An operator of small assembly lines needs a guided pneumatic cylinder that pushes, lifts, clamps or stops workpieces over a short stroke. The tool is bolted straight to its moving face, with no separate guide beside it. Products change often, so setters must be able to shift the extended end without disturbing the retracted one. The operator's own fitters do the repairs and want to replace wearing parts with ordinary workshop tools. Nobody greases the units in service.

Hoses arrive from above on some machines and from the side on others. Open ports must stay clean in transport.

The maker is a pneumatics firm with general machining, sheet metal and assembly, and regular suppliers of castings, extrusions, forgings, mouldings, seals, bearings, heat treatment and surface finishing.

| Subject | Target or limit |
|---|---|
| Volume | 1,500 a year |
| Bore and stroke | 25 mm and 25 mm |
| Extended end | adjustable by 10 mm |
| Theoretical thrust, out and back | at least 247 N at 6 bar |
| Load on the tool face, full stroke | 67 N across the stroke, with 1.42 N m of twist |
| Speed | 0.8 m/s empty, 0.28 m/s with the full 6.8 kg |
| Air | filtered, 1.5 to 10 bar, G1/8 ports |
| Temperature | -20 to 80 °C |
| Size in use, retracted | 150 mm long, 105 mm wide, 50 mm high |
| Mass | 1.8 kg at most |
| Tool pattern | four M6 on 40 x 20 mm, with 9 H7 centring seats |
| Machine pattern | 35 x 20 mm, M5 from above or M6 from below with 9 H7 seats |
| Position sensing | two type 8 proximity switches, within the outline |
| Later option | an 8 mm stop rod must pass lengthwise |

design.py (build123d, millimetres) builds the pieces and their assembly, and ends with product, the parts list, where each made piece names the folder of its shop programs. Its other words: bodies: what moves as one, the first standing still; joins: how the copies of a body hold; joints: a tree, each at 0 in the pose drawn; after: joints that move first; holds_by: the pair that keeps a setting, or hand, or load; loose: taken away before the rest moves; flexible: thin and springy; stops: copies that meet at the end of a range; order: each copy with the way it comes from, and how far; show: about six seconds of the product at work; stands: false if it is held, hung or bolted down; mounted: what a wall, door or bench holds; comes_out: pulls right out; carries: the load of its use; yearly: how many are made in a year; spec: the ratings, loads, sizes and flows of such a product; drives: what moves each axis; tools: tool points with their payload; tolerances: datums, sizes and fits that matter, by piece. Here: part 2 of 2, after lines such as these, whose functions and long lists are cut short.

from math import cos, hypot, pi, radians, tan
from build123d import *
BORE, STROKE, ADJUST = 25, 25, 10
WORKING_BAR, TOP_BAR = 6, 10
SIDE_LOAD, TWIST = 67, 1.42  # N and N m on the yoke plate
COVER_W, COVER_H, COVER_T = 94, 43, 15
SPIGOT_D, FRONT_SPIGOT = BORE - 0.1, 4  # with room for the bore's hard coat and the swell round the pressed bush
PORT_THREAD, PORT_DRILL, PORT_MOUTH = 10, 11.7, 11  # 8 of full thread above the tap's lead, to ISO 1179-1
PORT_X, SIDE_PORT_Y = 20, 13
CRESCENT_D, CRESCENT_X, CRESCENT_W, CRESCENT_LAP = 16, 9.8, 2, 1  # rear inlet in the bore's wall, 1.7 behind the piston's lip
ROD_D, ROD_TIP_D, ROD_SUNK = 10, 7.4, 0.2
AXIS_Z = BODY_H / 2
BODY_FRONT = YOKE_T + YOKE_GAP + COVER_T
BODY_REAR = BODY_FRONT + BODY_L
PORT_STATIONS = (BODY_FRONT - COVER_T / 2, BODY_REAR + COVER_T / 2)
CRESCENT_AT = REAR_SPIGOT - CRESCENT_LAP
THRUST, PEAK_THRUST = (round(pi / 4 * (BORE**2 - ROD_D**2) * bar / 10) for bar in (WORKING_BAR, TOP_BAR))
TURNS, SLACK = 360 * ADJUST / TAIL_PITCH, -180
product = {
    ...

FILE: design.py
    "show": [
        {"move": {"stroke": STROKE}, "seconds": 1},
        {"move": {"stroke": 0}, "seconds": 1},
        {"move": {"lock": SLACK}, "seconds": 0.3},
        {"move": {"stop setting": TURNS, "lock": TURNS + SLACK}, "seconds": 1.2},
        {"move": {"lock": TURNS}, "seconds": 0.3},
        {"move": {"stroke": STROKE - ADJUST}, "seconds": 0.8},
        {"move": {"stroke": 0}, "seconds": 0.8},
        {"move": {"lock": TURNS + SLACK}, "seconds": 0.3},
        {"move": {"stop setting": 0, "lock": SLACK}, "seconds": 1},
        {"move": {"lock": 0}, "seconds": 0.3},
    ],
    "spec": {
        "grams": 1490,
        "mates": [["Front cover-1", "G1/8"], ["Rear cover-1", "G1/8"], ["Yoke plate-1", "M6"], ["Body-1", "M6"]],
        "work": [{"drive": "stroke", "by": "fluid", "out": "stroke", "travel": STROKE, "newtons": round(0.7 * THRUST), "rated": THRUST}],  # moving loads use 70 % of the thrust
        "loads": [
            {"on": "Yoke plate-1", "newtons": SIDE_LOAD, "way": [0, 0, -1], "at": [1000 * TWIST / SIDE_LOAD, 0, AXIS_Z]},
            {"joint": "stroke", "newtons": PEAK_THRUST},
            {"in": "Body-1", "bar": TOP_BAR},
        ],
        "flows": [
            {"of": "air", "bar": TOP_BAR, "in": [PORT_X, PORT_STATIONS[0], AXIS_Z + COVER_H / 2 - PORT_THREAD],
             "out": [0, BODY_FRONT + FRONT_SPIGOT + STROKE / 2, AXIS_Z + (BORE + ROD_D) / 4], "bore": 2.5},
            {"of": "air", "bar": TOP_BAR, "in": [PORT_X, PORT_STATIONS[1], AXIS_Z + COVER_H / 2 - PORT_THREAD],
             "out": [BORE / 2, BODY_REAR - CRESCENT_AT - CRESCENT_W / 2, AXIS_Z], "bore": 2},
        ],
    },
}
